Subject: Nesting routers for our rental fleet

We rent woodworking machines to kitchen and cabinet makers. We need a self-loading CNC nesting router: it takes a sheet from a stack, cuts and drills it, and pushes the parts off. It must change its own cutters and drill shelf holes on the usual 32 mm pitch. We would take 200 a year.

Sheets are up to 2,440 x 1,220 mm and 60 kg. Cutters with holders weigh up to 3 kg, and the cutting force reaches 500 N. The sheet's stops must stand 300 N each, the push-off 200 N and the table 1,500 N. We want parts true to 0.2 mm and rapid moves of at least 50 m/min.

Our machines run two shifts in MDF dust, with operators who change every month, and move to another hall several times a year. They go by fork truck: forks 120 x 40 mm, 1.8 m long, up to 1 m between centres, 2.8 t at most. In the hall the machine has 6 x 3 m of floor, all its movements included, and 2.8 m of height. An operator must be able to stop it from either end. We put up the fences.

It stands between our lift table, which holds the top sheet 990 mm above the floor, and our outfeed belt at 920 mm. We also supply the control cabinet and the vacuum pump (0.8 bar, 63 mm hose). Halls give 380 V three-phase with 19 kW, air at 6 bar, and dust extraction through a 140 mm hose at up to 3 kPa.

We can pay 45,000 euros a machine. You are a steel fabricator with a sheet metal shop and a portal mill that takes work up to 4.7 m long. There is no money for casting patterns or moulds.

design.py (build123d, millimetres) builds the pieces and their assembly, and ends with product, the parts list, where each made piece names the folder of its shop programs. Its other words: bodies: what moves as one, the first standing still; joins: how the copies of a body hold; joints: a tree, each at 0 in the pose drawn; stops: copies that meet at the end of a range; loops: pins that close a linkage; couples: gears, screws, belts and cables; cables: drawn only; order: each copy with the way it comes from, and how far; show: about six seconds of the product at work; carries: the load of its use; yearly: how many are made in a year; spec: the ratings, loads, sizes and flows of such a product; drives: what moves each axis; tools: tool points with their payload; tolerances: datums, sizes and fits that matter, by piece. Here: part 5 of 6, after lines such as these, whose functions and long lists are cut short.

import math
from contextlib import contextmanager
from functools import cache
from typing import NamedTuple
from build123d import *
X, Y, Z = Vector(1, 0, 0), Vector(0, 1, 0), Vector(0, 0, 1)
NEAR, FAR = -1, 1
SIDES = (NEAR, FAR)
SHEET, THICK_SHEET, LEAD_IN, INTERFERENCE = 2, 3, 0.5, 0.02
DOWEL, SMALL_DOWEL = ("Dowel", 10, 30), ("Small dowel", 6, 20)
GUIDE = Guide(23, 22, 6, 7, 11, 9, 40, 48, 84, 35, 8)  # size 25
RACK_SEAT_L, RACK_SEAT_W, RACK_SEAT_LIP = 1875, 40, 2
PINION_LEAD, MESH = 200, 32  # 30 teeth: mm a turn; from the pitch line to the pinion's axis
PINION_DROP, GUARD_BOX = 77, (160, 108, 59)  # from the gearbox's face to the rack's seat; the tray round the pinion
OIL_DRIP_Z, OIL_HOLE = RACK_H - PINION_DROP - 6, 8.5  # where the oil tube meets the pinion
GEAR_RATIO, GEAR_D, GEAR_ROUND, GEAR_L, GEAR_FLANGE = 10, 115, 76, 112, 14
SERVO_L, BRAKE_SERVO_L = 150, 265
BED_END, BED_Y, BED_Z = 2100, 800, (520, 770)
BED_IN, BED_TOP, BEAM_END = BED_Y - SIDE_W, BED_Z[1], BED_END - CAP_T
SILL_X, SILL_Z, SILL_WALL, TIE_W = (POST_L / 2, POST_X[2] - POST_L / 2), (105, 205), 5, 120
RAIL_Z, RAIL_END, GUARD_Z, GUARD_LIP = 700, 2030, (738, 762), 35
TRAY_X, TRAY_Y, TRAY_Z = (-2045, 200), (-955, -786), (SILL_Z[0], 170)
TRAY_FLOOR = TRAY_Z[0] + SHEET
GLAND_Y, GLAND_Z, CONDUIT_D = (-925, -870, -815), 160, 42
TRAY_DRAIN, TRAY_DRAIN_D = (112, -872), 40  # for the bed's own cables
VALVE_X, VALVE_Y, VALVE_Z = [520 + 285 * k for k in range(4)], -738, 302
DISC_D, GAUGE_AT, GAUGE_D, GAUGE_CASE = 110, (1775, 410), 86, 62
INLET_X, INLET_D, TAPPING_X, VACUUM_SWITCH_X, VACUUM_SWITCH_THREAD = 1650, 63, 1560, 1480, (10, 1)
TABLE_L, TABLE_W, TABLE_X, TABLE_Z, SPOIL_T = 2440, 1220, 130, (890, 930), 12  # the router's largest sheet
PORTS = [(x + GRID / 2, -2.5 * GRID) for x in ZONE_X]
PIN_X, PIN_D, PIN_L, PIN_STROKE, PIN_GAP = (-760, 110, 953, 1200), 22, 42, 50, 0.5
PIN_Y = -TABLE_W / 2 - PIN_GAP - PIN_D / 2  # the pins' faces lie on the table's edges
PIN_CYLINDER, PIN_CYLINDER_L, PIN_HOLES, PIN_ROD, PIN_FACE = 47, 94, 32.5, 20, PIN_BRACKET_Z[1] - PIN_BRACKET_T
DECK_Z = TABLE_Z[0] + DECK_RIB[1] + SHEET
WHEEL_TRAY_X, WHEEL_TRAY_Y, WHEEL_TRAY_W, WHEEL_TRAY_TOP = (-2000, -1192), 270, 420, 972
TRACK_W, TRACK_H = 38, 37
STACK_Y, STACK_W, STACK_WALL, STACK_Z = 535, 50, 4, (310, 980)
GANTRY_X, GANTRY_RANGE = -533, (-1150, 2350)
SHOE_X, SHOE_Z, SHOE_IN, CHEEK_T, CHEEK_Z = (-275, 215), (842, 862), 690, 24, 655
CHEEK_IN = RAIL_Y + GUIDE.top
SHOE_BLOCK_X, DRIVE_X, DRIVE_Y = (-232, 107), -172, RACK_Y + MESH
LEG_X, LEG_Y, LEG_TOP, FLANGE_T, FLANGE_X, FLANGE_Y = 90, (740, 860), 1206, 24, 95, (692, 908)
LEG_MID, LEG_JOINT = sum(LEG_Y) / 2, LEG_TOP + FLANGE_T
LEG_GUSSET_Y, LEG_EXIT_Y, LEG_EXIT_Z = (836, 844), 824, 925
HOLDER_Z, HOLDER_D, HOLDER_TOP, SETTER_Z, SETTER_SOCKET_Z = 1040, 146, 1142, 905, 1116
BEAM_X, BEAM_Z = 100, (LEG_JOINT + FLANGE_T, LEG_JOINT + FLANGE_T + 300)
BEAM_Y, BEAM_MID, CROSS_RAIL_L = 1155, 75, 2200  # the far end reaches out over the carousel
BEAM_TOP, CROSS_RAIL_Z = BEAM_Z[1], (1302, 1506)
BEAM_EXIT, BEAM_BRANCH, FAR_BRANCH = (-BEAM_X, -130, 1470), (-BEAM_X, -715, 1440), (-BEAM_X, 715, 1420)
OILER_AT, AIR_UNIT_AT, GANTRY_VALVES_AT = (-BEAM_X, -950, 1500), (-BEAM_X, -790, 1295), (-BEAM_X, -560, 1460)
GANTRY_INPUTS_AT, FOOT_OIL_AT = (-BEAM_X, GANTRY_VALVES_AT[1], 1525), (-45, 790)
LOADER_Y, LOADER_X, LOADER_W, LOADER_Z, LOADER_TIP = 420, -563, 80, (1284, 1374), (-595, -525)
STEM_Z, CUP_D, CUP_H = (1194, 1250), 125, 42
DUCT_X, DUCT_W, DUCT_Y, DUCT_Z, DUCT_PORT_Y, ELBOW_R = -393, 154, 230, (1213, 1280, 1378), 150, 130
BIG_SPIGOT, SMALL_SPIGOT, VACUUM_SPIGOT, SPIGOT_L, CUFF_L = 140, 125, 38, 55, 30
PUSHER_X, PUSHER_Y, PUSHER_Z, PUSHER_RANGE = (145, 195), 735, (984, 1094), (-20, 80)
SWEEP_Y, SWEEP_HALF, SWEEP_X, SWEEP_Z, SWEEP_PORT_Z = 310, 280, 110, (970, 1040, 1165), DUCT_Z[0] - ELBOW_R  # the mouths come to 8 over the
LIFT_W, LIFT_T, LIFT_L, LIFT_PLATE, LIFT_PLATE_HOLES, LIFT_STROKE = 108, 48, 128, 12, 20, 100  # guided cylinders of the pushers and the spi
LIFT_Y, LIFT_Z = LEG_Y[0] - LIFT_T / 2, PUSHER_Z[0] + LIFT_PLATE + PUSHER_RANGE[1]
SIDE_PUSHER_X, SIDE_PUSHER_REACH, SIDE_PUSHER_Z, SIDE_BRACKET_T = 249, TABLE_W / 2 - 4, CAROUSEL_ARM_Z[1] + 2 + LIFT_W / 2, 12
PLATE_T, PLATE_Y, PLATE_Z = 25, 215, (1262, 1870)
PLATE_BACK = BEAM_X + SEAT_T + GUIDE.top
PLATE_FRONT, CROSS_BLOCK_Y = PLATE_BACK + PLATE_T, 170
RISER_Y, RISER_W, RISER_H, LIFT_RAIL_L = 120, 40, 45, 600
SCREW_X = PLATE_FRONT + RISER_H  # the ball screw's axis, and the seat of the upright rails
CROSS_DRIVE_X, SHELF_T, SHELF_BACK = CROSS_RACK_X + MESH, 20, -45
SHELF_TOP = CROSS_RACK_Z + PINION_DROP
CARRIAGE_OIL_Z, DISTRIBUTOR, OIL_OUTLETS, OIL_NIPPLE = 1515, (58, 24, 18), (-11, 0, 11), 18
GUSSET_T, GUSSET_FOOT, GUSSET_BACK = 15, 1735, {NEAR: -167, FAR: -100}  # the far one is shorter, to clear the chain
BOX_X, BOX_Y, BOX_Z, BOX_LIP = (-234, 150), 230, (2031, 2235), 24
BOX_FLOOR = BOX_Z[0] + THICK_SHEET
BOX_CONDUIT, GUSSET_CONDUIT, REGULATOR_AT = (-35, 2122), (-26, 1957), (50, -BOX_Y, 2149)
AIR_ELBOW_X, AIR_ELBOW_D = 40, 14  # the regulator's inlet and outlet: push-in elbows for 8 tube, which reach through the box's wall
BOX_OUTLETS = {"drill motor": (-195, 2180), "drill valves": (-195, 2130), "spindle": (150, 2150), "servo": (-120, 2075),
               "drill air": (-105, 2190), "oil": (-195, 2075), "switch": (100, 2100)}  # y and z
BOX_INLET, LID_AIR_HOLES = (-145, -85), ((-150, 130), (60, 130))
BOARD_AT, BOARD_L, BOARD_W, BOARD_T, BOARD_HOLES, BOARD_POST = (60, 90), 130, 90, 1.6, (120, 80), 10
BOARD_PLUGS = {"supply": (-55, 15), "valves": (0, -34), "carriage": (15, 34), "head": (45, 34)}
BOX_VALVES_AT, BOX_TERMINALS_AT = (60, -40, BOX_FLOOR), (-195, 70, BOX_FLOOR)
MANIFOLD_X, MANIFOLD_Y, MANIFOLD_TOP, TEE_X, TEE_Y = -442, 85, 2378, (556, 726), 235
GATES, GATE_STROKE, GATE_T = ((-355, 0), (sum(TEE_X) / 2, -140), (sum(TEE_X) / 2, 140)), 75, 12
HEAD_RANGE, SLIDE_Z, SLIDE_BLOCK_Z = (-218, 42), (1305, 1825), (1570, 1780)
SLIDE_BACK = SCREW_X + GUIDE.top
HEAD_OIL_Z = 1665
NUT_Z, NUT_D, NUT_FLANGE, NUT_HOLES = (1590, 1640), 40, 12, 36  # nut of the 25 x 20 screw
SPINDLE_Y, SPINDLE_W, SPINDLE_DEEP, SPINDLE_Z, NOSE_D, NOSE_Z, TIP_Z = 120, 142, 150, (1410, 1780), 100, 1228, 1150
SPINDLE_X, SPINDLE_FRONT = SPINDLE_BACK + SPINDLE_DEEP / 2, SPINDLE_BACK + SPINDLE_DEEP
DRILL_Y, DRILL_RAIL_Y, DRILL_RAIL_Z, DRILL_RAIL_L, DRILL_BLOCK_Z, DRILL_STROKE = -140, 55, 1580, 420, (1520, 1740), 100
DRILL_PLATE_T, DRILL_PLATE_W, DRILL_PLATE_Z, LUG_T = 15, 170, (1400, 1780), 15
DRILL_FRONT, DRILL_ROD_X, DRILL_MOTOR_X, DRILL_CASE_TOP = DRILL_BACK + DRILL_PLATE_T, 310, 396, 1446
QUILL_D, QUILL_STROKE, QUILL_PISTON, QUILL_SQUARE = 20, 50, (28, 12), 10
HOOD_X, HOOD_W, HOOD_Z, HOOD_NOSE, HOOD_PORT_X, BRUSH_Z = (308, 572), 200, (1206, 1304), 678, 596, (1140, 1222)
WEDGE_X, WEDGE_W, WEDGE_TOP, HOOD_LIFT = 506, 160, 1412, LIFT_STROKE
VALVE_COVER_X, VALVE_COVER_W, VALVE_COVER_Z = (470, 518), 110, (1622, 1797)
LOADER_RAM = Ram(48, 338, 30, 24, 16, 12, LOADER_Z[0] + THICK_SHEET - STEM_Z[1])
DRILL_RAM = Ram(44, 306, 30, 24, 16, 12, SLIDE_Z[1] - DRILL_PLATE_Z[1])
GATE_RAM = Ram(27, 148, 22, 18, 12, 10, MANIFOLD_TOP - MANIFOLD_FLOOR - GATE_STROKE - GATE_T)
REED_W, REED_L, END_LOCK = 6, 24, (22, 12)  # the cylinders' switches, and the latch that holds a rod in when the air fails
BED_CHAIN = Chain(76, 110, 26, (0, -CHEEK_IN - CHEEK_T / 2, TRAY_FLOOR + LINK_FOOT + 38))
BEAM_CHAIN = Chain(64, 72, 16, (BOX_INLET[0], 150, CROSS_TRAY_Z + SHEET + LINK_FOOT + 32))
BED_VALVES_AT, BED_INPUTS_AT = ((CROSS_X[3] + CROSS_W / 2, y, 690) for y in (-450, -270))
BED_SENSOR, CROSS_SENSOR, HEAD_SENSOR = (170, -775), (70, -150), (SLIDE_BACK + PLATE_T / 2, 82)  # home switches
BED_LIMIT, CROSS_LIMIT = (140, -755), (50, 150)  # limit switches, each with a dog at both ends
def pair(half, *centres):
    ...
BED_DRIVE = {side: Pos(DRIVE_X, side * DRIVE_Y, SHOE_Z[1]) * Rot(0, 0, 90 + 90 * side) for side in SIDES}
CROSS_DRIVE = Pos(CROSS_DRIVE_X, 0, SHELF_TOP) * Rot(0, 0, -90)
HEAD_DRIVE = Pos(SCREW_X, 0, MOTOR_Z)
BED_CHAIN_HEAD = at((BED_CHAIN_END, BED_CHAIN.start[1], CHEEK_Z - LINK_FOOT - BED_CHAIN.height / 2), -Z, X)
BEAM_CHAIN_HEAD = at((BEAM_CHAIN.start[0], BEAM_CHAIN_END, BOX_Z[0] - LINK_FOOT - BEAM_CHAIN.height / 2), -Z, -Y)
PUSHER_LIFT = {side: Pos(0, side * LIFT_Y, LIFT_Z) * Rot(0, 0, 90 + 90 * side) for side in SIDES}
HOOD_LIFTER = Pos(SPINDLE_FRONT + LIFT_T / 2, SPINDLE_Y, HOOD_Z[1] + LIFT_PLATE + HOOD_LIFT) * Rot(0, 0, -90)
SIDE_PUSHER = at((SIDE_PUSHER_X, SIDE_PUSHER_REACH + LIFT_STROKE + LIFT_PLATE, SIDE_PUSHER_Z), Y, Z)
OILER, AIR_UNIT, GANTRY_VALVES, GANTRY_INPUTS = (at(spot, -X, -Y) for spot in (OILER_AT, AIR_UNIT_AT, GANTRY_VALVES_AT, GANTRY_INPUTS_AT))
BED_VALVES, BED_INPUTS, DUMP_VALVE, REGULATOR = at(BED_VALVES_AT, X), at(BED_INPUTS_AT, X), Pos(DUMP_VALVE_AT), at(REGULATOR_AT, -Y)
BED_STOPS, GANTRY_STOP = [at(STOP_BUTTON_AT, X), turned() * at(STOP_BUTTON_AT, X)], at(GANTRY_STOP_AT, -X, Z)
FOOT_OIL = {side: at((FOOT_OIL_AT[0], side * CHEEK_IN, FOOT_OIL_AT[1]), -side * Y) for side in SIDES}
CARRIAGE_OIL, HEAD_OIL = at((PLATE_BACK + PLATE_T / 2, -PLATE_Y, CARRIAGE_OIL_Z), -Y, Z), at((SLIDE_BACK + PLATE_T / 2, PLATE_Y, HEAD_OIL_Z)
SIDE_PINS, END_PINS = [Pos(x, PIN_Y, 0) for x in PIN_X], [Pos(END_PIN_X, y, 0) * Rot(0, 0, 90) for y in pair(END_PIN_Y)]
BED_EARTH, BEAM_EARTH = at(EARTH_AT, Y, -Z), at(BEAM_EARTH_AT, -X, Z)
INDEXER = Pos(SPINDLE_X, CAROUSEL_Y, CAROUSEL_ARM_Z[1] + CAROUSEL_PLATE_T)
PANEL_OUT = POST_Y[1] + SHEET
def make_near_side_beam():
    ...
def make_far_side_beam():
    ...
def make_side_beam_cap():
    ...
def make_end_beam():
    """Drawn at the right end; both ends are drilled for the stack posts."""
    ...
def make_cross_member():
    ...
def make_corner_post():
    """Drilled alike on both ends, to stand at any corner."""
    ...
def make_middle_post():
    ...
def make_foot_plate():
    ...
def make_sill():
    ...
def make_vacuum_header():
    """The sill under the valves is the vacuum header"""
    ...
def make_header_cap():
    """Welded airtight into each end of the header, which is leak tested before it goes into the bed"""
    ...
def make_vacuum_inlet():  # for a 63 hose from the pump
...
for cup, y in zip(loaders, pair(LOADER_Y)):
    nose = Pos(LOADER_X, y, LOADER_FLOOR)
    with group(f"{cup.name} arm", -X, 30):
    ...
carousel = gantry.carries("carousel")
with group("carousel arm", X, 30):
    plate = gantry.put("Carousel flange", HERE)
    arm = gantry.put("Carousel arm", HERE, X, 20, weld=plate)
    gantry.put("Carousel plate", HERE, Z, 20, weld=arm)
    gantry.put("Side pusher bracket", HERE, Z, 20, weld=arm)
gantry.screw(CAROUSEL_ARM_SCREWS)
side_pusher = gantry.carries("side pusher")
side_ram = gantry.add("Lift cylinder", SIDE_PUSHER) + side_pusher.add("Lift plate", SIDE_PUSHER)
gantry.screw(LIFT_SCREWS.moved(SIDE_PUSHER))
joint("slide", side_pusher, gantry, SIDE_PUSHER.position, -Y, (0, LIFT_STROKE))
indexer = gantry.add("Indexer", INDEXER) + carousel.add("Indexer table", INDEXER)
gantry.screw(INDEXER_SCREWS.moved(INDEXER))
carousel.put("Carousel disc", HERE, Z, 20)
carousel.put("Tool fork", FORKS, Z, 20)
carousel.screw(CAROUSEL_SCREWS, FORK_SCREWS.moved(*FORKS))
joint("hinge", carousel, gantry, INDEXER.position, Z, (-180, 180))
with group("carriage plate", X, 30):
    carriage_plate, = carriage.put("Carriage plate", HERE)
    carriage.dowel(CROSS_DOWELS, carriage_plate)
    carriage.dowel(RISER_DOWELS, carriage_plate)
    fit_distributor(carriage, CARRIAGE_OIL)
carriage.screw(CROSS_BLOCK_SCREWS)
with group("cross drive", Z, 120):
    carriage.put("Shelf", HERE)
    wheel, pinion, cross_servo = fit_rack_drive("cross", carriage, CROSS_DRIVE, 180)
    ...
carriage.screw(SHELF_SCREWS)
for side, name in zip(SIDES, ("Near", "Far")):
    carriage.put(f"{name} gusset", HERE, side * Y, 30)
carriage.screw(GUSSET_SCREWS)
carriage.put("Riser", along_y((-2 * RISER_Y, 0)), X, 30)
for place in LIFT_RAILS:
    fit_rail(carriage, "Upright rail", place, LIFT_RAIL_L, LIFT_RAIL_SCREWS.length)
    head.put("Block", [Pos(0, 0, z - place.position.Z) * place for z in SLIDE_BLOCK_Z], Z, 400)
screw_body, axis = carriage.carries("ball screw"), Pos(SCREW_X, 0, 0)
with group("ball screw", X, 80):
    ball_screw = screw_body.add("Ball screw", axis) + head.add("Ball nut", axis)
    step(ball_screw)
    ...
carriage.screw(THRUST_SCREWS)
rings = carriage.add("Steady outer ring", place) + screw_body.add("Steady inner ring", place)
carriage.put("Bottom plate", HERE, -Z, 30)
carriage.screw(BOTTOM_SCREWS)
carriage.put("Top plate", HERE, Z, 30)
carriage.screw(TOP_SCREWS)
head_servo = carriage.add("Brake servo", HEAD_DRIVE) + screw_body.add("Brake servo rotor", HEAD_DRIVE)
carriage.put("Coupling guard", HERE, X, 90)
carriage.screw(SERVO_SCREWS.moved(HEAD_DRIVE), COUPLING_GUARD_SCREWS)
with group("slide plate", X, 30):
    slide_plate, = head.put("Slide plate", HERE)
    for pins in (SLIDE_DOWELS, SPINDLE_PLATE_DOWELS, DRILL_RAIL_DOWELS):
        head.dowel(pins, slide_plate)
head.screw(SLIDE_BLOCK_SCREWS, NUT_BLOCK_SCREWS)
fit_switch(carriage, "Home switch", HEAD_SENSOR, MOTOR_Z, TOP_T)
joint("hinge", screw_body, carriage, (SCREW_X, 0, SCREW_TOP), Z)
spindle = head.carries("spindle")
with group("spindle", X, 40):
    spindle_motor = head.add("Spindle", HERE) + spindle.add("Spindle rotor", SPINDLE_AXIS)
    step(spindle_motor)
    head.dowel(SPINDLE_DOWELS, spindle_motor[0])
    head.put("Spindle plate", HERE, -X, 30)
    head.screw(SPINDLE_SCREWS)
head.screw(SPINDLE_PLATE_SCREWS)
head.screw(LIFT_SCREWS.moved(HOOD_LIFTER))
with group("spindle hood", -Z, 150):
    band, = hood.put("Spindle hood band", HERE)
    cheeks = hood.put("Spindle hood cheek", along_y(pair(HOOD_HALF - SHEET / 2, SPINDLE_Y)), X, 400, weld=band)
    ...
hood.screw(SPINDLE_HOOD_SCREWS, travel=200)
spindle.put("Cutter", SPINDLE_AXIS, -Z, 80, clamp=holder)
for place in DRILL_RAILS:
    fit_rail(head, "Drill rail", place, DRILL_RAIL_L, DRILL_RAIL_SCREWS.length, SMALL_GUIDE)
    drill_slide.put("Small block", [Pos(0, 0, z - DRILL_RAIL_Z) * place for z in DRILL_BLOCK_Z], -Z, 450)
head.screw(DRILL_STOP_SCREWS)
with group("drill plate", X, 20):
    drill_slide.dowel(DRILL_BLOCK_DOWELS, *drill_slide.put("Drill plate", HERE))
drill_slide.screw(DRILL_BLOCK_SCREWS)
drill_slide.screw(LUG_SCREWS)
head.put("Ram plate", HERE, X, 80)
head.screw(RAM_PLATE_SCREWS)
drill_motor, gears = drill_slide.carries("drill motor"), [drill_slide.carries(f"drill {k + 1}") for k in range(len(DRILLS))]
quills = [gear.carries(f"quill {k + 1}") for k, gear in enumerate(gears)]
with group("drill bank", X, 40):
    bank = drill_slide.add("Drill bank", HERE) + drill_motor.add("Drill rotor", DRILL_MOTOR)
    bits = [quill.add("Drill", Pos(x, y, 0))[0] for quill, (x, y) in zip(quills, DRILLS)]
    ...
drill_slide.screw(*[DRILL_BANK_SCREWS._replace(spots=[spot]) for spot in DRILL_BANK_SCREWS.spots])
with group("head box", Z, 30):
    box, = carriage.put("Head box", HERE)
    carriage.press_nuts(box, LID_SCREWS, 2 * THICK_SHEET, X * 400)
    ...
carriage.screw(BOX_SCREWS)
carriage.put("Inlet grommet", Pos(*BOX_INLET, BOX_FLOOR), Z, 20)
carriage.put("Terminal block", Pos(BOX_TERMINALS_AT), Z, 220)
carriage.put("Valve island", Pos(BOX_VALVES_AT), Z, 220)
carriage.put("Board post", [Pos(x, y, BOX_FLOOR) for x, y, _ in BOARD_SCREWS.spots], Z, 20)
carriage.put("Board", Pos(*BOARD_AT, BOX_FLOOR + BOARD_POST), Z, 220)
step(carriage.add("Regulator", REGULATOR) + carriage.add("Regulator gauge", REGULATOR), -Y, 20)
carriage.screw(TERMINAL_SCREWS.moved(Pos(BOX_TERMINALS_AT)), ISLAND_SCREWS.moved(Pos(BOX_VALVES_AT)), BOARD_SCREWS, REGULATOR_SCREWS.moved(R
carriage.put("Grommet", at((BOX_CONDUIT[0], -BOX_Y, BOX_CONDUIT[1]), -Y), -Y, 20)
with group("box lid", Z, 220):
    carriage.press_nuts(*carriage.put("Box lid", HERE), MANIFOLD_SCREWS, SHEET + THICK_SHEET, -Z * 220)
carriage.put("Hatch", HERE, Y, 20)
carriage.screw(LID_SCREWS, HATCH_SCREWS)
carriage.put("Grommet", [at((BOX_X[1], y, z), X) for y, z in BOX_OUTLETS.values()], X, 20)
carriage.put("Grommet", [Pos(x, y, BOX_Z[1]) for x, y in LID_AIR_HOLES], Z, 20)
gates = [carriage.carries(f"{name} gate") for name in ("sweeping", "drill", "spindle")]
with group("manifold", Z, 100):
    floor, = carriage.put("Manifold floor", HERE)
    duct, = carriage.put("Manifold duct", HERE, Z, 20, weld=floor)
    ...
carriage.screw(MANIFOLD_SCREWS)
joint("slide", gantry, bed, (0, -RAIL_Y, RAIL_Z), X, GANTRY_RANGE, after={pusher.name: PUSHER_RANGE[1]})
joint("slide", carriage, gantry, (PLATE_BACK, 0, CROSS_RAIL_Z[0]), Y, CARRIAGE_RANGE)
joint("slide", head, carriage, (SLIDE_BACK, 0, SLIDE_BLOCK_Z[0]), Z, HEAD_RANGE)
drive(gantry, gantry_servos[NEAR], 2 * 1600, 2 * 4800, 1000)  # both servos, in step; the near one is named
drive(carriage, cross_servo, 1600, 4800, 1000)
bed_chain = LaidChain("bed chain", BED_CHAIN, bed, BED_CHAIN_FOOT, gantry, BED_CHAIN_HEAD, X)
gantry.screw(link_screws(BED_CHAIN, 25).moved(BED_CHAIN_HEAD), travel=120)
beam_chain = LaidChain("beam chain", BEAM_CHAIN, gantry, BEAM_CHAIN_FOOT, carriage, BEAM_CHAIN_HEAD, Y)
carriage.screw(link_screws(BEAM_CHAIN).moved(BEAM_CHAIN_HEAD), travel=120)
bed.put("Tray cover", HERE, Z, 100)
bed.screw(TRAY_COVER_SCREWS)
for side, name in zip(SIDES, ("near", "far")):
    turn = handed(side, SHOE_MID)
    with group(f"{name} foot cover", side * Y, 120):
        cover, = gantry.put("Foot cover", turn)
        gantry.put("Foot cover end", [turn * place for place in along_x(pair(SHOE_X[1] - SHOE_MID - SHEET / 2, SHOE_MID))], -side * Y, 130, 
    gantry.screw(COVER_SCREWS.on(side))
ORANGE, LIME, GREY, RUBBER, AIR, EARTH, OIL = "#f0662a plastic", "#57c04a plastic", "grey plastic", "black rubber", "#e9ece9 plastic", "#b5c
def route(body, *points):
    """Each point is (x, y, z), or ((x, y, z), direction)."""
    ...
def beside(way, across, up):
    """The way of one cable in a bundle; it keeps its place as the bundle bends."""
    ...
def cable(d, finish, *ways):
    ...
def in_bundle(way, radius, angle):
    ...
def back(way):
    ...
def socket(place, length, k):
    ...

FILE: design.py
def lug_end(place):
    return ((place * Pos(30, 0, 4.6)).position, -place.x_axis.direction)


def on(place, spot, way):
    """A point of a route, given in a unit's own frame."""
    return ((place * Pos(spot)).position, (place * Pos(way)).position - place.position)


def sensor_input(place, k):
    return on(place, (*INPUTS[k], INPUT_H), -Z)


def lift_reed(place, k):
    return on(place, (LIFT_W / 2 + REED_W, -10, LIFT_REEDS[k]), X)


def air_elbow(side, way):
    return on(REGULATOR, (side * AIR_ELBOW_X, 0, -THICK_SHEET), way)


def oil_outlet(place, k, side):
    return on(place, (OIL_OUTLETS[k], side * OIL_NIPPLE, DISTRIBUTOR[2] / 2), side * Y)


def oil_inlet(place):
    return on(place, (DISTRIBUTOR[0] / 2, 0, DISTRIBUTOR[2] / 2), -X)


# Three conduits cross the floor to the cabinet's sockets: motors, signals, and air with the bed's own cables
FLOOR_WAY = [(x, y, CONDUIT_D / 2) for x, y in ((600, -845), (750, -590), (1050, -340), (1400, -400), (1350, -690), (1170, -950), (1150, -1190), (1400, -1320))]
conduits = []
for y in GLAND_Y:
    way = route(bed, ((TRAY_X[1] + 16, y, GLAND_Z), X), ((TRAY_X[1] + 60, y, GLAND_Z), X), (420, y, 85))
    way += beside(route(bed, (FLOOR_WAY[0], (1, 0.4, 0)), *FLOOR_WAY[1:], ((1750, -1380, CONDUIT_D / 2), X)), y - GLAND_Y[1], 0)
    cable(CONDUIT_D, RUBBER, way)
    conduits.append(route(bed, ((TRAY_X[1] - 12, y, GLAND_Z), X)) + way[1:])
    bed.put("Service plug" if y == GLAND_Y[-1] else "Cabinet plug", Pos(way[-1][1].X, way[-1][1].Y, 0), Z, 60)
# Each conduit has eight lanes, which the cables take in turn
motors, signals, services = (iter([back(in_bundle(way, 0, 0)), *[back(in_bundle(way, 11, 360 / 7 * k)) for k in range(7)]]) for way in conduits)

# The trunk: tray, bed chain, near foot and leg, beam; then on to the far leg, or through the beam's chain to the head box
chain_y, chain_z, lane = BED_CHAIN.start[1], BED_CHAIN_HEAD.position.Z, BEAM_CHAIN.start[0]
terminal_x, terminal_y, _ = BOX_TERMINALS_AT
TO_LEG = route(bed, ((15, chain_y, BED_CHAIN.start[2]), -X)) + bed_chain.way_through() + route(
    gantry, ((-45, chain_y, chain_z), X), ((40, -915, 636), (0.8, -0.7, 0.9)), ((68, -941, 715), (-0.1, 0, 1)), ((FOOT_HOLE[0], -875, 788), Y), ((*FOOT_HOLE, 855), Z))
UP_LEG = TO_LEG + route(gantry, ((0, -LEG_MID, 1020), Z))
TO_BEAM = UP_LEG + route(gantry, ((0, -LEG_MID, LEG_TOP), Z), ((0, -LEG_MID, BEAM_Z[0] + 40), Z))
IN_BEAM = TO_BEAM + route(gantry, ((0, -650, 1440), Y), ((0, -260, BEAM_EXIT[2]), Y))
TO_FAR = IN_BEAM + route(gantry, ((20, 0, 1440), Y), ((0, 650, 1420), Y), ((0, LEG_MID, BEAM_Z[0] + 30), -Z), ((0, LEG_MID, 1040), -Z))
TO_BOX = IN_BEAM + route(gantry, ((-BEAM_X, *BEAM_EXIT[1:]), -X), ((-180, -60, 1505), (-0.2, 1, 0.8)), ((lane, 85, BEAM_CHAIN.start[2]), Y)) + beam_chain.way_through() + route(
    carriage, ((lane, -26, BEAM_CHAIN_HEAD.position.Z), -Y), ((lane, BOX_INLET[1] - 5, BOX_FLOOR + 19), Z), ((lane, BOX_INLET[1] - 5, 2085), Z))
from_dump_valve = lambda k: route(bed, on(DUMP_VALVE, (22 * k - 22, -16, 40), -Y))
branch = lambda across, up, way=-X: ((BEAM_BRANCH[0], BEAM_BRANCH[1] + across, BEAM_BRANCH[2] + up), way)

# From the head box: each conduit carries the cables and air lines of one unit
feed = lambda k: route(carriage, ((terminal_x + 21, terminal_y + 10.4 * k - 49.4, BOX_FLOOR + 48), X))
valve = lambda k, n: route(carriage, ((BOX_VALVES_AT[0] + 22 * (k - 2), BOX_VALVES_AT[1] + 14 * n, BOX_FLOOR + 54), Z))
outlet = lambda name: route(carriage, ((BOX_X[1] - THICK_SHEET, *BOX_OUTLETS[name]), X), ((BOX_X[1] + 15, *BOX_OUTLETS[name]), X))
to_drill_motor = outlet("drill motor") + route(carriage, (282, -215, 2166), (383, -235, 2101), (409, -245, 1992), (376, -250, 1874), (314, -250, 1764), ((302, -250, 1620), -Z))
to_drill_valves = outlet("drill valves") + route(carriage, (305, -320, 2105), (440, -435, 2005)) + route(drill_slide, (500, -285, 1915), ((492, DRILL_Y, VALVE_COVER_Z[1] - 8), -Z))
to_spindle = outlet("spindle") + route(carriage, (285, 235, 2165), (372, 292, 2092)) + route(head, (395, 200, 2020), ((SPINDLE_X, SPINDLE_Y, SPINDLE_SOCKET + 55), -Z))
to_cross_servo = route(carriage, ((BOX_CONDUIT[0], THICK_SHEET - BOX_Y, BOX_CONDUIT[1]), -Y), ((BOX_CONDUIT[0], -BOX_Y - 8, BOX_CONDUIT[1]), -Y), ((-30, -BOX_Y - 88, 2040), -Z),
                       ((GUSSET_CONDUIT[0], -BOX_Y, GUSSET_CONDUIT[1]), Y), ((GUSSET_CONDUIT[0], GUSSET_T - PLATE_Y, GUSSET_CONDUIT[1]), Y))
for way in (to_drill_motor, to_drill_valves, to_spindle):
    cable(30, RUBBER, way)
cable(27, RUBBER, to_cross_servo)

# Motor and encoder cables are screened, and run unbroken from the cabinet's plugs to their motors
cable(13, RUBBER, next(motors), TO_BOX, route(carriage, ((-70, -10, 2170), (1, 1, 0))), to_spindle, route(head, ((SPINDLE_X, SPINDLE_Y, SPINDLE_SOCKET), -Z)))
cable(12, GREY, next(signals), in_bundle(TO_BOX, 19, 150), route(carriage, ((-170, -10, 2180), (-0.3, 1, 0)), ((terminal_x, terminal_y + 2.6, BOX_FLOOR + TERMINAL_H), -Z)))  # 24 V and signals
cable(9, RUBBER, next(motors), in_bundle(TO_BOX, 12, 120), route(carriage, ((-60, -150, 2180), (1, -0.4, 0))), to_drill_motor, route(carriage, ((302, -250, 1565), -Z), ((360, -250, 1505), X)),
      route(drill_slide, ((418, -255, 1565), Z), ((412, -266, 1670), Z), ((404, DRILL_Y - MOTOR_BOX_OUT, 1725), Y)))  # the drill motor; its loop takes up the stroke
for k, (d, finish, conduit, radius) in enumerate(((9, ORANGE, motors, 12), (7, LIME, signals, 21))):
    plug = socket(CROSS_DRIVE * Pos(0, 0, GEAR_L), SERVO_L, k)
    cable(d, finish, next(conduit), in_bundle(TO_BOX, radius, 30 * k), route(carriage, ((-82 + 10 * k, -142, 2140), (1, -1, -0.1))), route(carriage, *[(point + X * (10 * k - 5), way) for _, point, way in to_cross_servo]),
          route(carriage, ((-55 - 25 * k, -140, 1880), (-0.3, 0, -1)), ((-92 - 14 * k, -78, 1752 + 36 * k), (-0.3, 1, 0)), ((-112, -16, plug[0].Z - 48), Z), plug))
    y, z = BOX_OUTLETS["servo"][0] + 10 * k - 5, BOX_OUTLETS["servo"][1]
    cable(d, finish, next(conduit), in_bundle(TO_BOX, radius, 60 + 30 * k), route(
        carriage, ((-60, y + 20, 2150), X), ((BOX_X[1] - 25, y, z), X), ((BOX_X[1], y, z), X), ((196, y - 14, 2026), (0, -0.3, -1)), ((174 + 8 * k, -148, 1950), -Z),
        ((218, -148, 1905 + 10 * k), X), ((262 - 8 * k, -146, 1950), Z), ((SCREW_X, -136 + 12 * k, 2045 + 43 * k), Z), socket(HEAD_DRIVE, BRAKE_SERVO_L, k)))
    for side, trunk, angle in ((NEAR, TO_LEG, 240 - 30 * k), (FAR, TO_FAR, 300 + 30 * k)):
        z, plug = LEG_EXIT_Z + 10 * k - 5, socket(BED_DRIVE[side] * Pos(0, 0, GEAR_L), SERVO_L, k)
        cable(d, finish, next(conduit), in_bundle(trunk, radius, angle), route(
            gantry, ((-LEG_X, side * (LEG_EXIT_Y + 4), z), -X), ((-136, side * 870, z), (-0.3, side, 0.1)), ((DRIVE_X + 10 - 10 * k, side * (908 + 10 * k), plug[0].Z - 50), Z), plug))
cable(8, GREY, next(motors), in_bundle(TO_FAR, 21, 0), route(
    gantry, ((-LEG_X, LEG_EXIT_Y - 7, LEG_EXIT_Z), -X), ((-132, 858, 942), (0, 1, 0.4)), ((-88, 900, 962), X), (230, 890, 920), (370, 960, 900), on(INDEXER, (0, -30, -90), Y)))

# On the gantry: setter, valves, stop button, air, earth, and the switches' leads
cable(6, GREY, next(signals), in_bundle(UP_LEG, 21, 120), route(gantry, ((0, -LEG_Y[1] + 10, SETTER_SOCKET_Z), -Y)))
cable(4, GREY, route(gantry, ((0, -LEG_Y[1] - 30, SETTER_SOCKET_Z), -Y), ((0, -914, 1090), -Z), (-4, -885, 1000), ((0, -882, SETTER_Z + 28), -Z)))  # a coiled cord that draws out to the table, drawn straight
cable(9, GREY, next(signals), in_bundle(TO_BEAM, 20.5, 270), route(gantry, branch(14, 0), ((-138, -655, 1445), Y), ((-138, -613, 1446), Y)))
cable(6, GREY, next(signals), in_bundle(TO_BEAM, 21, 60), route(gantry, branch(-16, 0), ((-130, -770, 1428), -Y), on(GANTRY_STOP, (0, 34, 30), -Y)))
cable(8, AIR, from_dump_valve(1), in_bundle(TO_BEAM, 21, 240), route(gantry, branch(-7, -12), ((-150, -705, 1372), -Z), ((-130, -750, AIR_UNIT_AT[2]), -Y)))
cable(12, AIR, next(services), route(bed, on(DUMP_VALVE, (32, 0, 50), -X)))
cable(5, GREY, next(services), route(bed, on(DUMP_VALVE, (29, 0, 78), -X)))
cable(8, EARTH, next(services), route(bed, ((125, -848, 165), (-1, -0.4, 0))), in_bundle(TO_BEAM, 21, 300), route(gantry, branch(7, -12), ((-140, -685, 1385), -Z), lug_end(BEAM_EARTH)))
cable(6, GREY, route(gantry, ((-140, -912, 1505), Y), (-150, -760, 1500), ((-120, -618, 1475), Y)))
cable(6, GREY, route(gantry, on(GANTRY_VALVES, (-58, 0, 18), -X), on(GANTRY_VALVES, (-92, 32, 17), Y), on(GANTRY_INPUTS, (-58, 0, 15), X)))
cable(8, AIR, route(gantry, ((-130, -830, AIR_UNIT_AT[2]), -Y), ((-160, -877, 1325), (-0.7, 0, 0.7)), ((-195, -820, 1365), Y), (-175, -640, 1375), ((-115, -585, 1435), Z)))
for k, (x, y) in enumerate((BED_SENSOR, BED_LIMIT)):
    cable(5, GREY, route(gantry, ((x, y, SHOE_Z[1] + SENSOR_L - SENSOR_DROP), Z), (115, -728, 912 - 7 * k), (0, -720, 909 - 7 * k), (-86, -680 + 6 * k, 955), (-86, -660 + 6 * k, 1200), (-125, -640 + 6 * k, 1280),
                         ((-168, -628 + 6 * k, 1480), Z), sensor_input(GANTRY_INPUTS, 4 + 5 * k)))
    cable(3, GREY, route(gantry, lift_reed(PUSHER_LIFT[NEAR], k), ((84 + 4 * k, -700, 1190), (0, 1, 0.3 - 0.3 * k)), ((50, -660 + 4 * k, 1235), -X), ((-85, -630 + 4 * k, 1240), -X), (-128, -620 + 4 * k, 1290),
                         ((-170, -605 + 4 * k, 1480), Z), sensor_input(GANTRY_INPUTS, 3 + 5 * k)))

# Air and leads for cups and pushers
for side, cup in zip(SIDES, loaders):
    y, first_input = side * LOADER_Y, 0 if side == NEAR else 5
    arm = route(gantry, ((-154, -560 + 22 * side, 1470), -X), (-215, -520, 1425)) + (route(gantry, (-215, -330, 1400), (-150, 0, 1400), (-215, 330, 1410)) if side == FAR else [])
    arm += route(gantry, ((-340, y, 1400), -X), ((-450, y, 1404), (-1, 0, 0.1)))
    cable(22, RUBBER, arm)
    for z, way in zip(ram_ports(LOADER_RAM), (-1, 1)):
        cable(6, AIR, in_bundle(arm, 5, 180 + 60 * way), route(gantry, ((-498, y, LOADER_FLOOR + z - 40 * way), way * Z), ((LOADER_X + LOADER_RAM.d / 2 + 8, y, LOADER_FLOOR + z), -X)))
    loop = lambda off: route(gantry, (-570, y - 42 - off, 1455), (-680, y - 20 - off, 1490), ((-765, y - off, 1370), -Z)) + route(cup, (-715, y - off, 1225 + off))
    cable(8, AIR, in_bundle(arm, 5, 0), loop(0), route(cup, ((LOADER_X - EJECTOR_L, y, STEM_Z[0] - 7), X)))
    lead = lambda n: route(gantry, on(GANTRY_INPUTS, (*INPUTS[first_input + n], INPUT_H), Z), (-182, -545, 1502)) + in_bundle(arm, 8, 120 * n - 60)[1:]
    cable(3, GREY, lead(0), loop(6), route(cup, ((LOADER_X - EJECTOR_SWITCH - 8, y, STEM_Z[0] + 5), X)))
    cable(3, GREY, lead(1), route(gantry, (-530, y + 27, 1440), ((LOADER_X, y + (LOADER_RAM.d + REED_W) / 2, LOADER_FLOOR + RAM_REEDS[LOADER_RAM][0] - REED_L / 2), Z)))
    for k, z in enumerate((LIFT_Z + LIFT_L - 20, LIFT_Z + 20)):
        y = -550 + 18 * side + 9 * k
        cable(8, AIR, route(gantry, ((-115, y, 1435), -Z), ((-122, y, 1280), -Z), ((-68, y, 1226), X), ((9 * k - 9, y + side * 55, 1222 - 30 * k), (0.1, side, -0.3 * k)), ((0, side * (LEG_Y[0] - LIFT_T), z), side * Y)))
to_side_pusher = route(gantry, ((-130, -503, 1400), -Z), ((-130, -503, 1290), -Z), ((-70, -495, 1240), X), ((40, -400, 1240), Y), ((60, 560, 1240), Y), ((125, 740, 1170), (0.2, 1, -1)), ((180, 870, 1085), (0.6, 1, -0.6)))
for k, z in enumerate((-12, 12)):
    cable(6, AIR, route(gantry, ((-112 - 9 * k, -510, 1435), -Z)), in_bundle(to_side_pusher, 3.5, 180 * k),
          route(gantry, ((SIDE_PUSHER_X + z, 890, 1050), -Z), on(SIDE_PUSHER, (20, z, LIFT_L), -Z)))
cable(3, GREY, route(gantry, on(GANTRY_INPUTS, (*INPUTS[2], INPUT_H), Z), ((-172, -540, 1485), -Z), ((-170, -510, 1435), -Z)), in_bundle(to_side_pusher, 5, 90)[:-1], route(gantry, (200, 800, 1110), on(SIDE_PUSHER, (LIFT_W / 2 + REED_W, -10, LIFT_REEDS[1]), -X)))

# Oil: a main line to the distributor of each foot, of the carriage and of the head, and from these to every size 25 block, each pinion and the ball nut
from_oiler = lambda k: route(gantry, ((-118, -912, 1478 + 5 * k), Y), ((-140, -760, 1468 + 4 * k), (0, 1, -0.1)), branch(5 * k - 8, 14, X))
cable(4, OIL, from_oiler(0), back(in_bundle(TO_BEAM, 21, 180)[-4:]), route(gantry, ((36, -825, 812), (-0.4, -0.4, -1)), oil_inlet(FOOT_OIL[NEAR])))
cable(4, OIL, from_oiler(1), in_bundle(TO_FAR, 21, 240)[len(IN_BEAM) - 1:], route(gantry, ((FOOT_HOLE[0], -FOOT_HOLE[1], 850), -Z), oil_inlet(FOOT_OIL[FAR])))
for side, place in FOOT_OIL.items():
    y = side * (CHEEK_IN - DISTRIBUTOR[2] / 2)
    for k, x, way in zip((0, 2), SHOE_BLOCK_X, SIDES):
        cable(4, OIL, route(gantry, oil_outlet(place, k, -side), ((x - way * GUIDE.block_l / 2, y, RAIL_Z), way * X)))
    z = SHOE_Z[1] + OIL_DRIP_Z
    cable(4, OIL, route(gantry, oil_outlet(place, 1, side), ((FOOT_OIL_AT[0], side * 822, 830), -side * Y), ((DRIVE_X + GUARD_BOX[0] / 2 + 4, side * DRIVE_Y, z), -X), ((DRIVE_X + MESH + 1, side * DRIVE_Y, z), -X)))
oil_sleeve = route(carriage, ((BOX_X[1] - THICK_SHEET, *BOX_OUTLETS["oil"]), X), ((208, -208, 2008), (0, -0.2, -1)), (168, -228, 1880), (178, -232, 1700), oil_inlet(CARRIAGE_OIL))
cable(4, OIL, from_oiler(2), in_bundle(TO_BOX, 21, 270)[len(IN_BEAM) - 1:], route(carriage, ((-60, -170, 2160), (1, -0.2, -0.2))), oil_sleeve)
cable(12, RUBBER, oil_sleeve)
behind, block_end, z = PLATE_BACK - 14, CROSS_BLOCK_Y - GUIDE.block_l / 2, SHELF_TOP + OIL_DRIP_Z
round_the_front = lambda k: route(carriage, oil_outlet(CARRIAGE_OIL, k, -1), ((204 + 5 * k, -226, 1484), -Z), ((170, -234, 1456 - 6 * k), -X), ((behind, -200, 1450 - 6 * k), Y))

cable(4, OIL, route(carriage, oil_outlet(CARRIAGE_OIL, 0, 1), ((141, -245, 1490), (0, -1, -1)), ((behind, -250, 1335), -Z), ((behind, -block_end - GUIDE.block_l, CROSS_RAIL_Z[0]), Y)))
cable(4, OIL, round_the_front(0), route(carriage, ((behind, -125, 1452), Y), ((behind, -98, 1480), Z), ((behind, -block_end, CROSS_RAIL_Z[1]), -Y)))
for k in (1, 2):
    cable(4, OIL, round_the_front(k), route(carriage, ((behind, block_end, CROSS_RAIL_Z[2 - k]), Y)))
cable(4, OIL, route(carriage, oil_outlet(CARRIAGE_OIL, 2, 1), ((126, -222, 1552), Z), ((90, -180, z), (-1, 0.3, 0)), ((CROSS_DRIVE_X, -GUARD_BOX[0] / 2 - 4, z), Y), ((CROSS_DRIVE_X, -MESH - 1, z), Y)))
cable(4, OIL, from_oiler(3), in_bundle(TO_BOX, 21, 300)[len(IN_BEAM) - 1:], route(carriage, ((-70, -30, 2190), (1, 1, 0))), in_bundle(to_spindle, 10, 0),
      route(head, ((350, 190, 1875), (-1, 1, -0.6)), ((285, 226, 1780), -Z), oil_inlet(HEAD_OIL)))
behind = SLIDE_BACK - 10
under_the_slide = lambda k: route(head, oil_outlet(HEAD_OIL, k, -1), ((244, 206, HEAD_OIL_Z + OIL_OUTLETS[k]), -Y))
round_the_back = lambda k: route(head, oil_outlet(HEAD_OIL, k, 1), ((313 + 5 * k, 226, 1634), -Z), ((280, 234, 1606 - 6 * k), -X), ((250, 200, 1612 - 6 * k), (0, -1, 0.5)))
lower, upper = SLIDE_BLOCK_Z[0] + GUIDE.block_l / 2, SLIDE_BLOCK_Z[1] - GUIDE.block_l / 2
cable(4, OIL, under_the_slide(2), route(head, ((behind, RISER_Y, upper), Z)))
cable(4, OIL, under_the_slide(1), route(head, ((behind, 140, 1672), -Y), ((behind, -70, 1672), -Y), ((behind, -RISER_Y, upper), Z)))
cable(4, OIL, under_the_slide(0), route(head, ((behind, 140, 1664), -Y), ((behind, -70, 1664), -Y), ((behind, -RISER_Y, lower), -Z)))
cable(4, OIL, round_the_back(1), route(head, ((behind, 145, 1637), -Y), ((behind, RISER_Y, lower), -Z)))
cable(4, OIL, round_the_back(0), route(head, ((behind, 135, 1646), -Y), ((behind, 100, 1646), -Y), ((SCREW_X, 31, NUT_Z[1] + NUT_FLANGE / 2), -Y)))

# On the head: valves, air and the switches' leads
cable(8, AIR, from_dump_valve(0), in_bundle(TO_BOX, 12, 180), route(carriage, ((-85, -110, 2185), X), air_elbow(-1, Z)))
cable(10, GREY, feed(1), to_drill_valves)
cable(8, AIR, valve(0, -1), route(carriage, ((50, -150, 2140), (0.7, -1, 0))), in_bundle(to_drill_valves, 9, 0))
cable(5, GREY, feed(9), in_bundle(to_spindle, 10, 180), route(head, ((SPINDLE_X, SPINDLE_Y - 35, SPINDLE_TOP), -Z)))
cable(6, AIR, valve(4, 2), route(carriage, ((100, 70, 2160), Y)), in_bundle(to_spindle, 10, 270), route(head, ((SPINDLE_X - 35, SPINDLE_Y, SPINDLE_TOP), -Z)))  # drawbar
cable(3, GREY, feed(10), in_bundle(to_spindle, 10, 30), route(head, ((440, 85, 1876), (1, -1, -0.5)), ((479, 35, 1780), -Z), ((479, 35, 1560), -Z), on(HOOD_LIFTER, (LIFT_W / 2 + REED_W, -10, LIFT_REEDS[1]), -X)))
for n in range(2):
    y, nose_z = SPINDLE_Y + 10 - 20 * n, SLIDE_Z[1] + LUG_T
    cable(6, AIR, valve(3, n), route(carriage, ((84 + 8 * n, 60, 2170), Y)), in_bundle(to_spindle, 10, 60 + 60 * n),
          route(head, ((440, y, 1876), (1, 0, -0.5)), ((492, y, 1790), -Z), ((SPINDLE_FRONT + LIFT_T / 2, y, HOOD_LIFTER.position.Z + LIFT_L), -Z)))
    port = ((DRILL_ROD_X + DRILL_RAM.d / 2 + 8, DRILL_Y, nose_z + ram_ports(DRILL_RAM)[n]), -X)
    loop = route(carriage, (310, -95, 2185), (440, -100, 2090)) + route(head, (440, -135, 1910)) if n == 0 else route(carriage, (290, -98, 2208)) + route(head, ((420, -115, 2170), (0, -0.5, -1)))
    cable(6, AIR, valve(1, n - 1), route(carriage, ((75, -95 + 7 * n, 2178), (1, -0.3, 0.5))), beside(outlet("drill air"), 0, 8 * n - 4), loop, route(head, port))
    z = nose_z + RAM_REEDS[DRILL_RAM][n]
    cable(3, GREY, feed(3 + n), beside(outlet("drill air"), 8, 6 * n - 3), route(carriage, (310, -80 + 4 * n, 2185), (430, -70 + 4 * n, 2110)),
          route(head, ((360, -55, z - 40), (-1, 0, 0)), ((DRILL_ROD_X, DRILL_Y + DRILL_RAM.d / 2 + REED_W, z), -Y)))

# In the head box: 24 V to the board, and from it to the valves and the two home switches; air through the regulator to the valves and gates
board_top = BOX_FLOOR + BOARD_POST + BOARD_T + 10
board_plug = lambda name: ((BOARD_AT[0] + BOARD_PLUGS[name][0], BOARD_AT[1] + BOARD_PLUGS[name][1], board_top), -Z)
cable(6, GREY, feed(7), route(carriage, (-30, 95, 2095), board_plug("supply")))
cable(6, GREY, route(carriage, ((BOX_VALVES_AT[0], BOX_VALVES_AT[1] + 25, BOX_FLOOR + 54), Z), ((BOX_VALVES_AT[0], 20, 2120), Y), ((BOX_VALVES_AT[0], 56, 2088), -Z), board_plug("valves")))
cable(5, GREY, route(carriage, ((*HEAD_SENSOR, PLATE_Z[1] + SENSOR_L), Z), (250, 100, 2060), ((BOX_X[1], *BOX_OUTLETS["switch"]), -X), board_plug("head")))
cable(5, GREY, route(carriage, ((*CROSS_SENSOR, SHELF_TOP + SENSOR_L - SENSOR_DROP), Z), (40, -150, 1850), (-95, -115, 1965), ((-124, -97, BOX_FLOOR), Z), (-70, -20, 2140), (40, 110, 2125), board_plug("carriage")))
cable(5, GREY, route(carriage, ((*CROSS_LIMIT, SHELF_TOP + SENSOR_L - SENSOR_DROP), Z), (50, 120, 1900), (-60, -60, 1965), ((-122, -86, BOX_FLOOR), Z), (-118, -30, 2095)), back(feed(0)))
cable(8, AIR, route(carriage, air_elbow(1, -Z), (40, -140, 2080), on(Pos(BOX_VALVES_AT), (0, -25, 15), Y)))  # the valves' supply
for k, (x, y) in enumerate(GATES):
    (hole_x, hole_y), way = LID_AIR_HOLES[k > 0], math.copysign(1, x)
    for n, z in enumerate((MANIFOLD_TOP + 14, MANIFOLD_TOP + GATE_RAM.length - 14)):
        shift = 7 * n - 3.5, (0, -3.5, 3.5)[k]
        cable(6, AIR, valve(k, n + 1), route(carriage, ((hole_x + shift[0], hole_y + shift[1], BOX_Z[1] - 10), Z),
                            ((hole_x + shift[0] + 20 * way, hole_y + shift[1], 2330), Z), ((hole_x + x) / 2, (hole_y + y) / 2 + 20, 2445 + 12 * n), ((x - way * (GATE_RAM.d / 2 + 8), y, z), way * X)))

# Dust hoses, wire wound: they lie pushed together by a third, and draw out over the strokes
hang = lambda gate: route(carriage, ((*gate, BOX_Z[1] - 50), -Z))
cable(150, "clear", hang(GATES[0]), route(carriage, (-300, 15, 1984), (-215, 35, 1813)), route(gantry, (-203, -95, 1719), (-246, -70, 1641), (-348, -30, 1572), (-388, -5, 1503), ((DUCT_X, 0, DUCT_Z[2] + SPIGOT_L), -Z)))
cable(150, "clear", hang(GATES[1]), route(carriage, (650, -140, 2024), (710, -140, 1855)), route(drill_slide, (762, -140, 1703), (720, -140, 1605), (632, -140, 1545), ((HOOD_PORT_X, DRILL_Y, WEDGE_TOP + 35), -Z)))
cable(150, "clear", hang(GATES[2]), route(carriage, (654, 140, 2009), (674, 135, 1743)), route(hood, (668, 125, 1522), ((HOOD_PORT_X, SPINDLE_Y, HOOD_Z[1] + SPIGOT_L), -Z)))
for side in SIDES:
    cable(130, "clear", route(gantry, ((DUCT_X + ELBOW_R + CUFF_L + 5, side * DUCT_PORT_Y, SWEEP_PORT_Z), X)), route(pusher, ((SWEEP_X - 50, side * SWEEP_Y, SWEEP_PORT_Z), X)))

# In the bed: vacuum hoses, gauge, stop buttons, and the stop pins' air and leads
for k, (x, (port_x, port_y)) in enumerate(zip(VALVE_X, PORTS)):
    lane_y = -520 + 60 * k
    run = [((x - 160, lane_y, tail_z), -X), ((port_x + 200, lane_y, tail_z), -X)] if x - port_x > 400 else [((x - 140, lane_y + 60, tail_z + 20), (-1, 1, 0.4))]
    cable(44, GREY, route(bed, ((x, VALVE_Y + TAIL_L, tail_z), Y), *run, ((port_x, port_y, 660), Z), ((port_x, port_y, TABLE_Z[0] - PORT_L), Z)))
cable(6, AIR, route(bed, ((TAPPING_X, -sill_y, SILL_Z[1] + 16), Z), (1610, -690, 360), (1720, -670, GAUGE_AT[1]), ((GAUGE_AT[0], -PANEL_OUT + 45, GAUGE_AT[1]), -Y)))


def drain(k):
    x, y = TRAY_DRAIN[0] + 9 * math.cos(math.radians(72 * k)), TRAY_DRAIN[1] + 9 * math.sin(math.radians(72 * k))
    return route(bed, ((x, y, TRAY_FLOOR), -Z), ((155 + 10 * k, -800, 45), (0.6, 1, 0)), (220 + 10 * k, -620, 75))


to_drain = lambda k: next(services) + route(bed, ((138, -838, 158), (-1, -1, -0.3))) + drain(k)
to_island = lambda k: route(bed, (225, -590, 300), (215, -560, 520), ((BED_VALVES_AT[0] + 14, -490 - 14 * k, BED_VALVES_AT[2] - 25), Z))
cable(8, EARTH, to_drain(0), route(bed, (165, -595, 150), lug_end(BED_EARTH)))
cable(8, GREY, to_drain(1), to_island(0))
cable(6, AIR, from_dump_valve(2), drain(2), to_island(1))
cable(6, GREY, to_drain(3), route(bed, (380, -520, 135), (1700, -500, 135), (1850, -520, 80), ((2050, -540, 80), X), ((BED_END + 26, -620, 300), (0, -0.3, 1)), on(BED_STOPS[0], (0, -34, 26), Y)))
cable(6, GREY, to_drain(4), route(bed, (220, -380, 80), ((0, -200, 80), -X), (-330, 0, 135), (-1700, 500, 135), (-1850, 520, 80), ((-2050, 540, 80), -X), ((-BED_END - 26, 620, 300), (0, 0.3, 1)), on(BED_STOPS[1], (0, -34, 26), Y)))
cable(6, GREY, route(bed, on(BED_VALVES, (58, 0, 18), X), on(BED_INPUTS, (-58, 0, 15), X)))
cable(4, GREY, route(bed, ((VACUUM_SWITCH_X, -sill_y, SILL_Z[1] + 50), Z), (1470, -620, 470), (1300, -330, 560), (400, -250, 560), sensor_input(BED_INPUTS, 4)))
for k, x in enumerate(PIN_X):
    way, y = math.copysign(1, x - 300), -590 - 10 * k
    for n, z in enumerate((PIN_FACE - 77, PIN_FACE - 17)):
        cable(8, AIR, route(bed, ((BED_VALVES_AT[0] + 54, BED_VALVES_AT[1] + 22 * (k - 2), BED_VALVES_AT[2] + 10 * n), X), ((300 + 10 * n, -520 - 10 * k, 640), (0, -0.6, -1)), ((300 + 90 * way, y, 590 - 10 * n), way * X),
                            ((x - 70 - 70 * way, y, 590 - 10 * n), way * X), ((x - 70 - 10 * n, PIN_Y, z - 48), Z), ((x - PIN_CYLINDER / 2, PIN_Y, z), X)))
    cable(3, GREY, route(bed, on(BED_INPUTS, (*INPUTS[k], INPUT_H), Z), ((330, -480, 610), (0, -1, -0.3)), ((330 + 90 * way, y, 570), way * X), ((x + 85 - 35 * way, y, 570), way * X),
                         ((x + 130, PIN_Y, 765), Z), on(SIDE_PINS[k], (PIN_CYLINDER / 2 + REED_W, 0, PIN_FACE + PIN_REED), -X)))
for k, place in enumerate(END_PINS):
    y = place.position.Y
    for n, z in enumerate((PIN_FACE - 77, PIN_FACE - 17)):
        cable(8, AIR, route(bed, on(BED_VALVES, (44, 20 * k + 10 * n - 10, 54), Z), ((600, y - 70 - 10 * n, 590), X), ((1290, y - 70 - 10 * n, 590), X),
                            on(place, (-70 - 10 * n, 0, z - 48), Z), on(place, (-PIN_CYLINDER / 2, 0, z), X)))
    cable(3, GREY, route(bed, on(BED_INPUTS, (*INPUTS[8 + k], INPUT_H), Z), ((600, y - 60, 590), X), ((1290, y + 60, 590), X),
                         on(place, (60, 0, 760), Z), on(place, (PIN_CYLINDER / 2 + REED_W, 0, PIN_FACE + PIN_REED), -X)))



SHOW, reached = [], [0, 0]


def move(seconds, *pairs):
    SHOW.append({"move": {body.name: value for body, value in pairs}, "seconds": seconds})


def travel(along, across, seconds, *turning):
    count = math.ceil(max(abs(along - reached[0]), abs(across - reached[1])) / 110)
    for k in range(1, count + 1):
        x, y = (round(old + (new - old) * k / count, 1) for old, new in zip(reached, (along, across)))
        spins = {body.name: round(start + (end - start) * k / count) for body, start, end in turning}
        SHOW.append({"move": {gantry.name: x, carriage.name: y, **bed_chain.pose(x), **beam_chain.pose(y), **spins}, "seconds": round(seconds / count, 3), "steady": True})
    reached[:] = along, across


PANEL_T, HOLE_DEEP, BOARD_TOP = 18, 12, TABLE_Z[1] + SPOIL_T
LAID_DOWN, CUTTING = BOARD_TOP + PANEL_T - STEM_Z[0] + CUP_H, BOARD_TOP + 1 - BRUSH_Z[0]
DRILLING = BOARD_TOP + PANEL_T - HOLE_DEEP - DRILL_TIP + DRILL_STROKE + QUILL_STROKE
PULL = TABLE_X + TABLE_L / 2 + BEAM_END + STACK_W  # from the stack's posts to the end pins
move(0.3, (pusher, PUSHER_RANGE[1]), (head, HEAD_RANGE[1]), (gates[1], -GATE_STROKE))
travel(GANTRY_RANGE[0], 0, 1.15)
move(0.3, *[(cup, -160) for cup in loaders])
move(0.3, *[(cup, 0) for cup in loaders])
travel(GANTRY_RANGE[0] + PULL, 0, 3.5, (carousel, 0, 135))
move(0.3, *[(cup, LAID_DOWN) for cup in loaders], *[(pin, PIN_STROKE) for pin in stop_pins])
move(0.3, *[(cup, 0) for cup in loaders])
travel(1400, 400, 0.95)
move(0.3, (side_pusher, LIFT_STROKE + SIDE_PUSHER_REACH - TABLE_W / 2))
move(0.3, (side_pusher, 0), *[(pin, 0) for pin in stop_pins], (gates[0], -GATE_STROKE))
move(0.4, (head, CUTTING), (spindle, 720))
travel(1100, 400, 0.4, (spindle, 720, 1680))
travel(1100, -150, 0.6, (spindle, 1680, 3120))
move(0.3, (head, DRILLING), (hood, HOOD_LIFT), (gates[2], -GATE_STROKE))
move(0.4, (drill_slide, -DRILL_STROKE), *[(quill, -QUILL_STROKE) for quill in quills[4::2]], (gates[1], 0), (drill_motor, 720))
move(0.4, (drill_slide, 0), *[(quill, 0) for quill in quills[4::2]], (head, 0), (hood, 0), (pusher, PUSHER_RANGE[0]), (gates[0], 0), (gates[1], -GATE_STROKE))
travel(1700, -150, 0.7)

def copies(name, shape):
    return [place * shape for place in PLACES[name]]


if __name__ == "__main__":
    assembly = Compound(children=[
        *copies("Foot plate", make_foot_plate()),  # Foot plate
        *copies("Corner post", make_corner_post()),  # Corner post
        *copies("M12 nut", make_nut(12, 18, 10.8)),  # M12 nut
        *copies("Middle post", make_middle_post()),  # Middle post
        *copies("Sill", make_sill()),  # Sill
        *copies("Vacuum header", make_vacuum_header()),  # Vacuum header
        *copies("Header cap", make_header_cap()),  # Header cap
        *copies("Tie", make_tie()),  # Tie
        *copies("Fork pocket", make_fork_pocket()),  # Fork pocket
        *copies("Tray bracket", make_tray_bracket()),  # Tray bracket
        *copies("Vacuum inlet", make_vacuum_inlet()),  # Vacuum inlet
        *copies("Weld nipple", make_weld_nipple()),  # Weld nipple
        *copies("Near side beam", make_near_side_beam()),  # Near side beam
        *copies("Far side beam", make_far_side_beam()),  # Far side beam
        *copies("Side beam cap", make_side_beam_cap()),  # Side beam cap
        *copies("End beam", make_end_beam()),  # End beam
        *copies("Cross member", make_cross_member()),  # Cross member
        *copies("Panel batten", make_panel_batten()),  # Panel batten
        *copies("Rail seat", make_rail_seat()),  # Rail seat
        *copies("Rack seat", make_rack_seat()),  # Rack seat
        *copies("Near edge bearer", make_near_edge_bearer()),  # Near edge bearer
        *copies("Far edge bearer", make_far_edge_bearer()),  # Far edge bearer
        *copies("Table bearer", make_table_bearer()),  # Table bearer
        *copies("Table end plate", make_table_end_plate()),  # Table end plate
        *copies("Pin pad", make_pin_pad()),  # Pin pad
        *copies("Deck rib", make_deck_rib()),  # Deck rib
        *copies("Hopper arm", make_hopper_arm()),  # Hopper arm
        *copies("Hopper cheek", make_hopper_cheek()),  # Hopper cheek
        *copies("Hopper belly", make_hopper_belly()),  # Hopper belly
        *copies("Press nut M5", make_press_nut(5)),  # Press nut M5
        *copies("Hopper spigot", make_hopper_spigot()),  # Hopper spigot
        *copies("M16 nut", make_nut(16, 24, 14.8)),  # M16 nut
        *copies("Levelling bolt", make_levelling_bolt()),  # Levelling bolt
        *copies("Lock bolt", make_lock_bolt()),  # Lock bolt
        *copies("Lashing eye", make_lashing_eye()),  # Lashing eye
        *copies("Earth lug", make_earth_lug()),  # Earth lug
        *copies("Zone valve", make_zone_valve()),  # Zone valve
        *copies("Valve ball", make_valve_ball()),  # Valve ball
        *copies("Hose tail", make_hose_tail()),  # Hose tail
        *copies("Vacuum cuff", make_hose_cuff(VACUUM_SPIGOT)),  # Vacuum cuff
        *copies("Gauge fitting", make_gauge_fitting()),  # Gauge fitting
        *copies("Vacuum switch", make_vacuum_switch()),  # Vacuum switch
        *copies("Valve island", make_valve_island()),  # Valve island
        *copies("Sensor box", make_sensor_box()),  # Sensor box
        *copies("Side panel", make_side_panel()),  # Side panel
        *copies("Valve panel", make_valve_panel()),  # Valve panel
        *copies("Press nut M4", make_press_nut(4)),  # Press nut M4
        *copies("Joint strip", make_joint_strip()),  # Joint strip
        *copies("End panel", make_end_panel()),  # End panel
        *copies("Valve disc", make_valve_disc()),  # Valve disc
        *copies("Valve lever", make_valve_lever()),  # Valve lever
        *copies("Lever nut", make_lock_nut()),  # Lever nut
        *copies("Vacuum gauge", make_vacuum_gauge()),  # Vacuum gauge
        *copies("Grid table", make_grid_table()),  # Grid table
        *copies("Port flange", make_port_flange()),  # Port flange
        *copies("O-ring", make_o_ring()),  # O-ring
        *copies("Gasket", make_gasket()),  # Gasket
        *copies("Spoilboard", make_spoilboard()),  # Spoilboard
        *copies("Comb shim", make_comb_shim()),  # Comb shim
        *copies("Thin comb shim", make_thin_comb_shim()),  # Thin comb shim
        *copies("Comb plate", make_comb_plate()),  # Comb plate
        *copies("Pin bracket", make_pin_bracket()),  # Pin bracket
        *copies("Stop cylinder", make_stop_cylinder()),  # Stop cylinder
        *copies("Stop rod", make_stop_rod()),  # Stop rod
        *copies("Stop pin", make_stop_pin()),  # Stop pin
        *copies("Bracket nut", make_lock_nut()),  # Bracket nut
        *copies("Deck cover", make_deck_cover()),  # Deck cover
        *copies("Castor", make_castor()),  # Castor
        *copies("Castor wheel", make_castor_wheel()),  # Castor wheel
        *copies("Wheel track", make_wheel_track()),  # Wheel track
        *copies("Wheel sleeve", ring(6.2, 8, pair(TRACK_W / 2 - SHEET))),  # Wheel sleeve
        *copies("Wheel", make_wheel()),  # Wheel
        *copies("Axle nut", make_lock_nut()),  # Axle nut
        *copies("Spacer", ring(5.3, 10, (0, WHEEL_TRAY_TOP - DECK_Z - SHEET))),  # Spacer
        *copies("Wheel tray", make_wheel_tray()),  # Wheel tray
        *copies("Stack post", make_stack_post()),  # Stack post
        *copies("Stop box", make_stop_box()),  # Stop box
        *copies("Stop button", make_stop_button()),  # Stop button
        *copies("Bed rail", make_rail(GUIDE, 2 * RAIL_END)),  # Bed rail
        *copies("Rail cap", make_rail_cap()),  # Rail cap
        *copies("Block", make_block(GUIDE, "Block")),  # Block
        *copies("Bed rack", make_rack(2 * RACK_SEAT_L)),  # Bed rack
        *copies("Rack guard", make_rack_guard()),  # Rack guard
        *copies("Rail guard", make_rail_guard()),  # Rail guard
        *copies("Rail stop", make_rail_stop()),  # Rail stop
        *copies("Buffer", make_buffer()),  # Buffer
        *copies("Chain tray", make_chain_tray()),  # Chain tray
        *copies("Terminal tray", make_terminal_tray()),  # Terminal tray
        *copies("Gland plate", make_gland_plate()),  # Gland plate
        *copies("Conduit gland", make_conduit_gland()),  # Conduit gland
        *copies("Gland nut", make_nut(40, 46, 6)),  # Gland nut
        *copies("Dump valve", make_dump_valve()),  # Dump valve
        *copies("Terminal block", make_terminal_block()),  # Terminal block
        *copies("Tray grommet", make_grommet(*GROMMETS["Tray grommet"])),  # Tray grommet
        *copies("Shoe", make_shoe()),  # Shoe
        *copies("Cheek", make_cheek()),  # Cheek
        *copies("Near leg", make_near_leg()),  # Near leg
        *copies("Leg gusset", make_leg_gusset()),  # Leg gusset
        *copies("Leg top", make_leg_top()),  # Leg top
        *copies("Wall grommet", make_grommet(*GROMMETS["Wall grommet"])),  # Wall grommet
        *copies("Oil grommet", make_grommet(*GROMMETS["Oil grommet"])),  # Oil grommet
        *copies("Oil distributor", make_oil_distributor()),  # Oil distributor
        *copies("Gearbox", make_gearbox()),  # Gearbox
        *copies("Gearbox shaft", make_gearbox_shaft()),  # Gearbox shaft
        *copies("Gearbox hub", make_gearbox_hub()),  # Gearbox hub
        *copies("Pinion", make_pinion()),  # Pinion
        *copies("Pinion guard", make_pinion_guard()),  # Pinion guard
        *copies("Motor adapter", make_motor_adapter()),  # Motor adapter
        *copies("Servo", make_servo(SERVO_L)),  # Servo
        *copies("Servo rotor", make_servo_rotor()),  # Servo rotor
        *copies("Home switch", make_proximity_switch()),  # Home switch
        *copies("Limit switch", make_proximity_switch()),  # Limit switch
        *copies("Switch nut", make_nut(SENSOR_THREAD, 18, 6)),  # Switch nut
        *copies("Dowel", make_dowel(*DOWEL[1:])),  # Dowel
        *copies("Small dowel", make_dowel(*SMALL_DOWEL[1:])),  # Small dowel
        *copies("Far leg", make_far_leg()),  # Far leg
        *copies("Beam", make_beam()),  # Beam
        *copies("Diaphragm", make_diaphragm()),  # Diaphragm
        *copies("Beam cap", make_beam_cap()),  # Beam cap
        *copies("Beam pad", make_beam_pad()),  # Beam pad
        *copies("Beam rail seat", make_beam_rail_seat()),  # Beam rail seat
        *copies("Setting bar", make_setting_bar()),  # Setting bar
        *copies("Beam rail", make_rail(GUIDE, CROSS_RAIL_L)),  # Beam rail
        *copies("Beam rack", make_rack(RACK_SEAT_L)),  # Beam rack
        *copies("Beam stop", make_beam_stop()),  # Beam stop
        *copies("Cross tray", make_cross_tray()),  # Cross tray
        *copies("Oiler", make_oiler()),  # Oiler
        *copies("Oil tank", make_oil_tank()),  # Oil tank
        *copies("Air unit", make_air_unit()),  # Air unit
        *copies("Hand cover", make_hand_cover()),  # Hand cover
        *copies("Setter holder", make_setter_holder()),  # Setter holder
        *copies("Setter socket", make_setter_socket()),  # Setter socket
        *copies("Tool setter", make_tool_setter()),  # Tool setter
        *copies("Lift cylinder", make_lift_cylinder()),  # Lift cylinder
        *copies("Lift plate", make_lift_plate()),  # Lift plate
        *copies("Pusher tube", make_pusher_tube()),  # Pusher tube
        *copies("Pusher cap", make_pusher_cap()),  # Pusher cap
        *copies("Pusher arm", make_pusher_arm()),  # Pusher arm
        *copies("Sweep back", make_sweep_back()),  # Sweep back
        *copies("Sweep band", make_sweep_band()),  # Sweep band
        *copies("Sweep front", make_sweep_front()),  # Sweep front
        *copies("Small spigot", make_small_spigot()),  # Small spigot
        *copies("Small cuff", make_hose_cuff(SMALL_SPIGOT)),  # Small cuff
        *copies("Wiper", make_wiper()),  # Wiper
        *copies("Wiper lip", make_wiper_lip()),  # Wiper lip
        *copies("Lip strip", make_lip_strip()),  # Lip strip
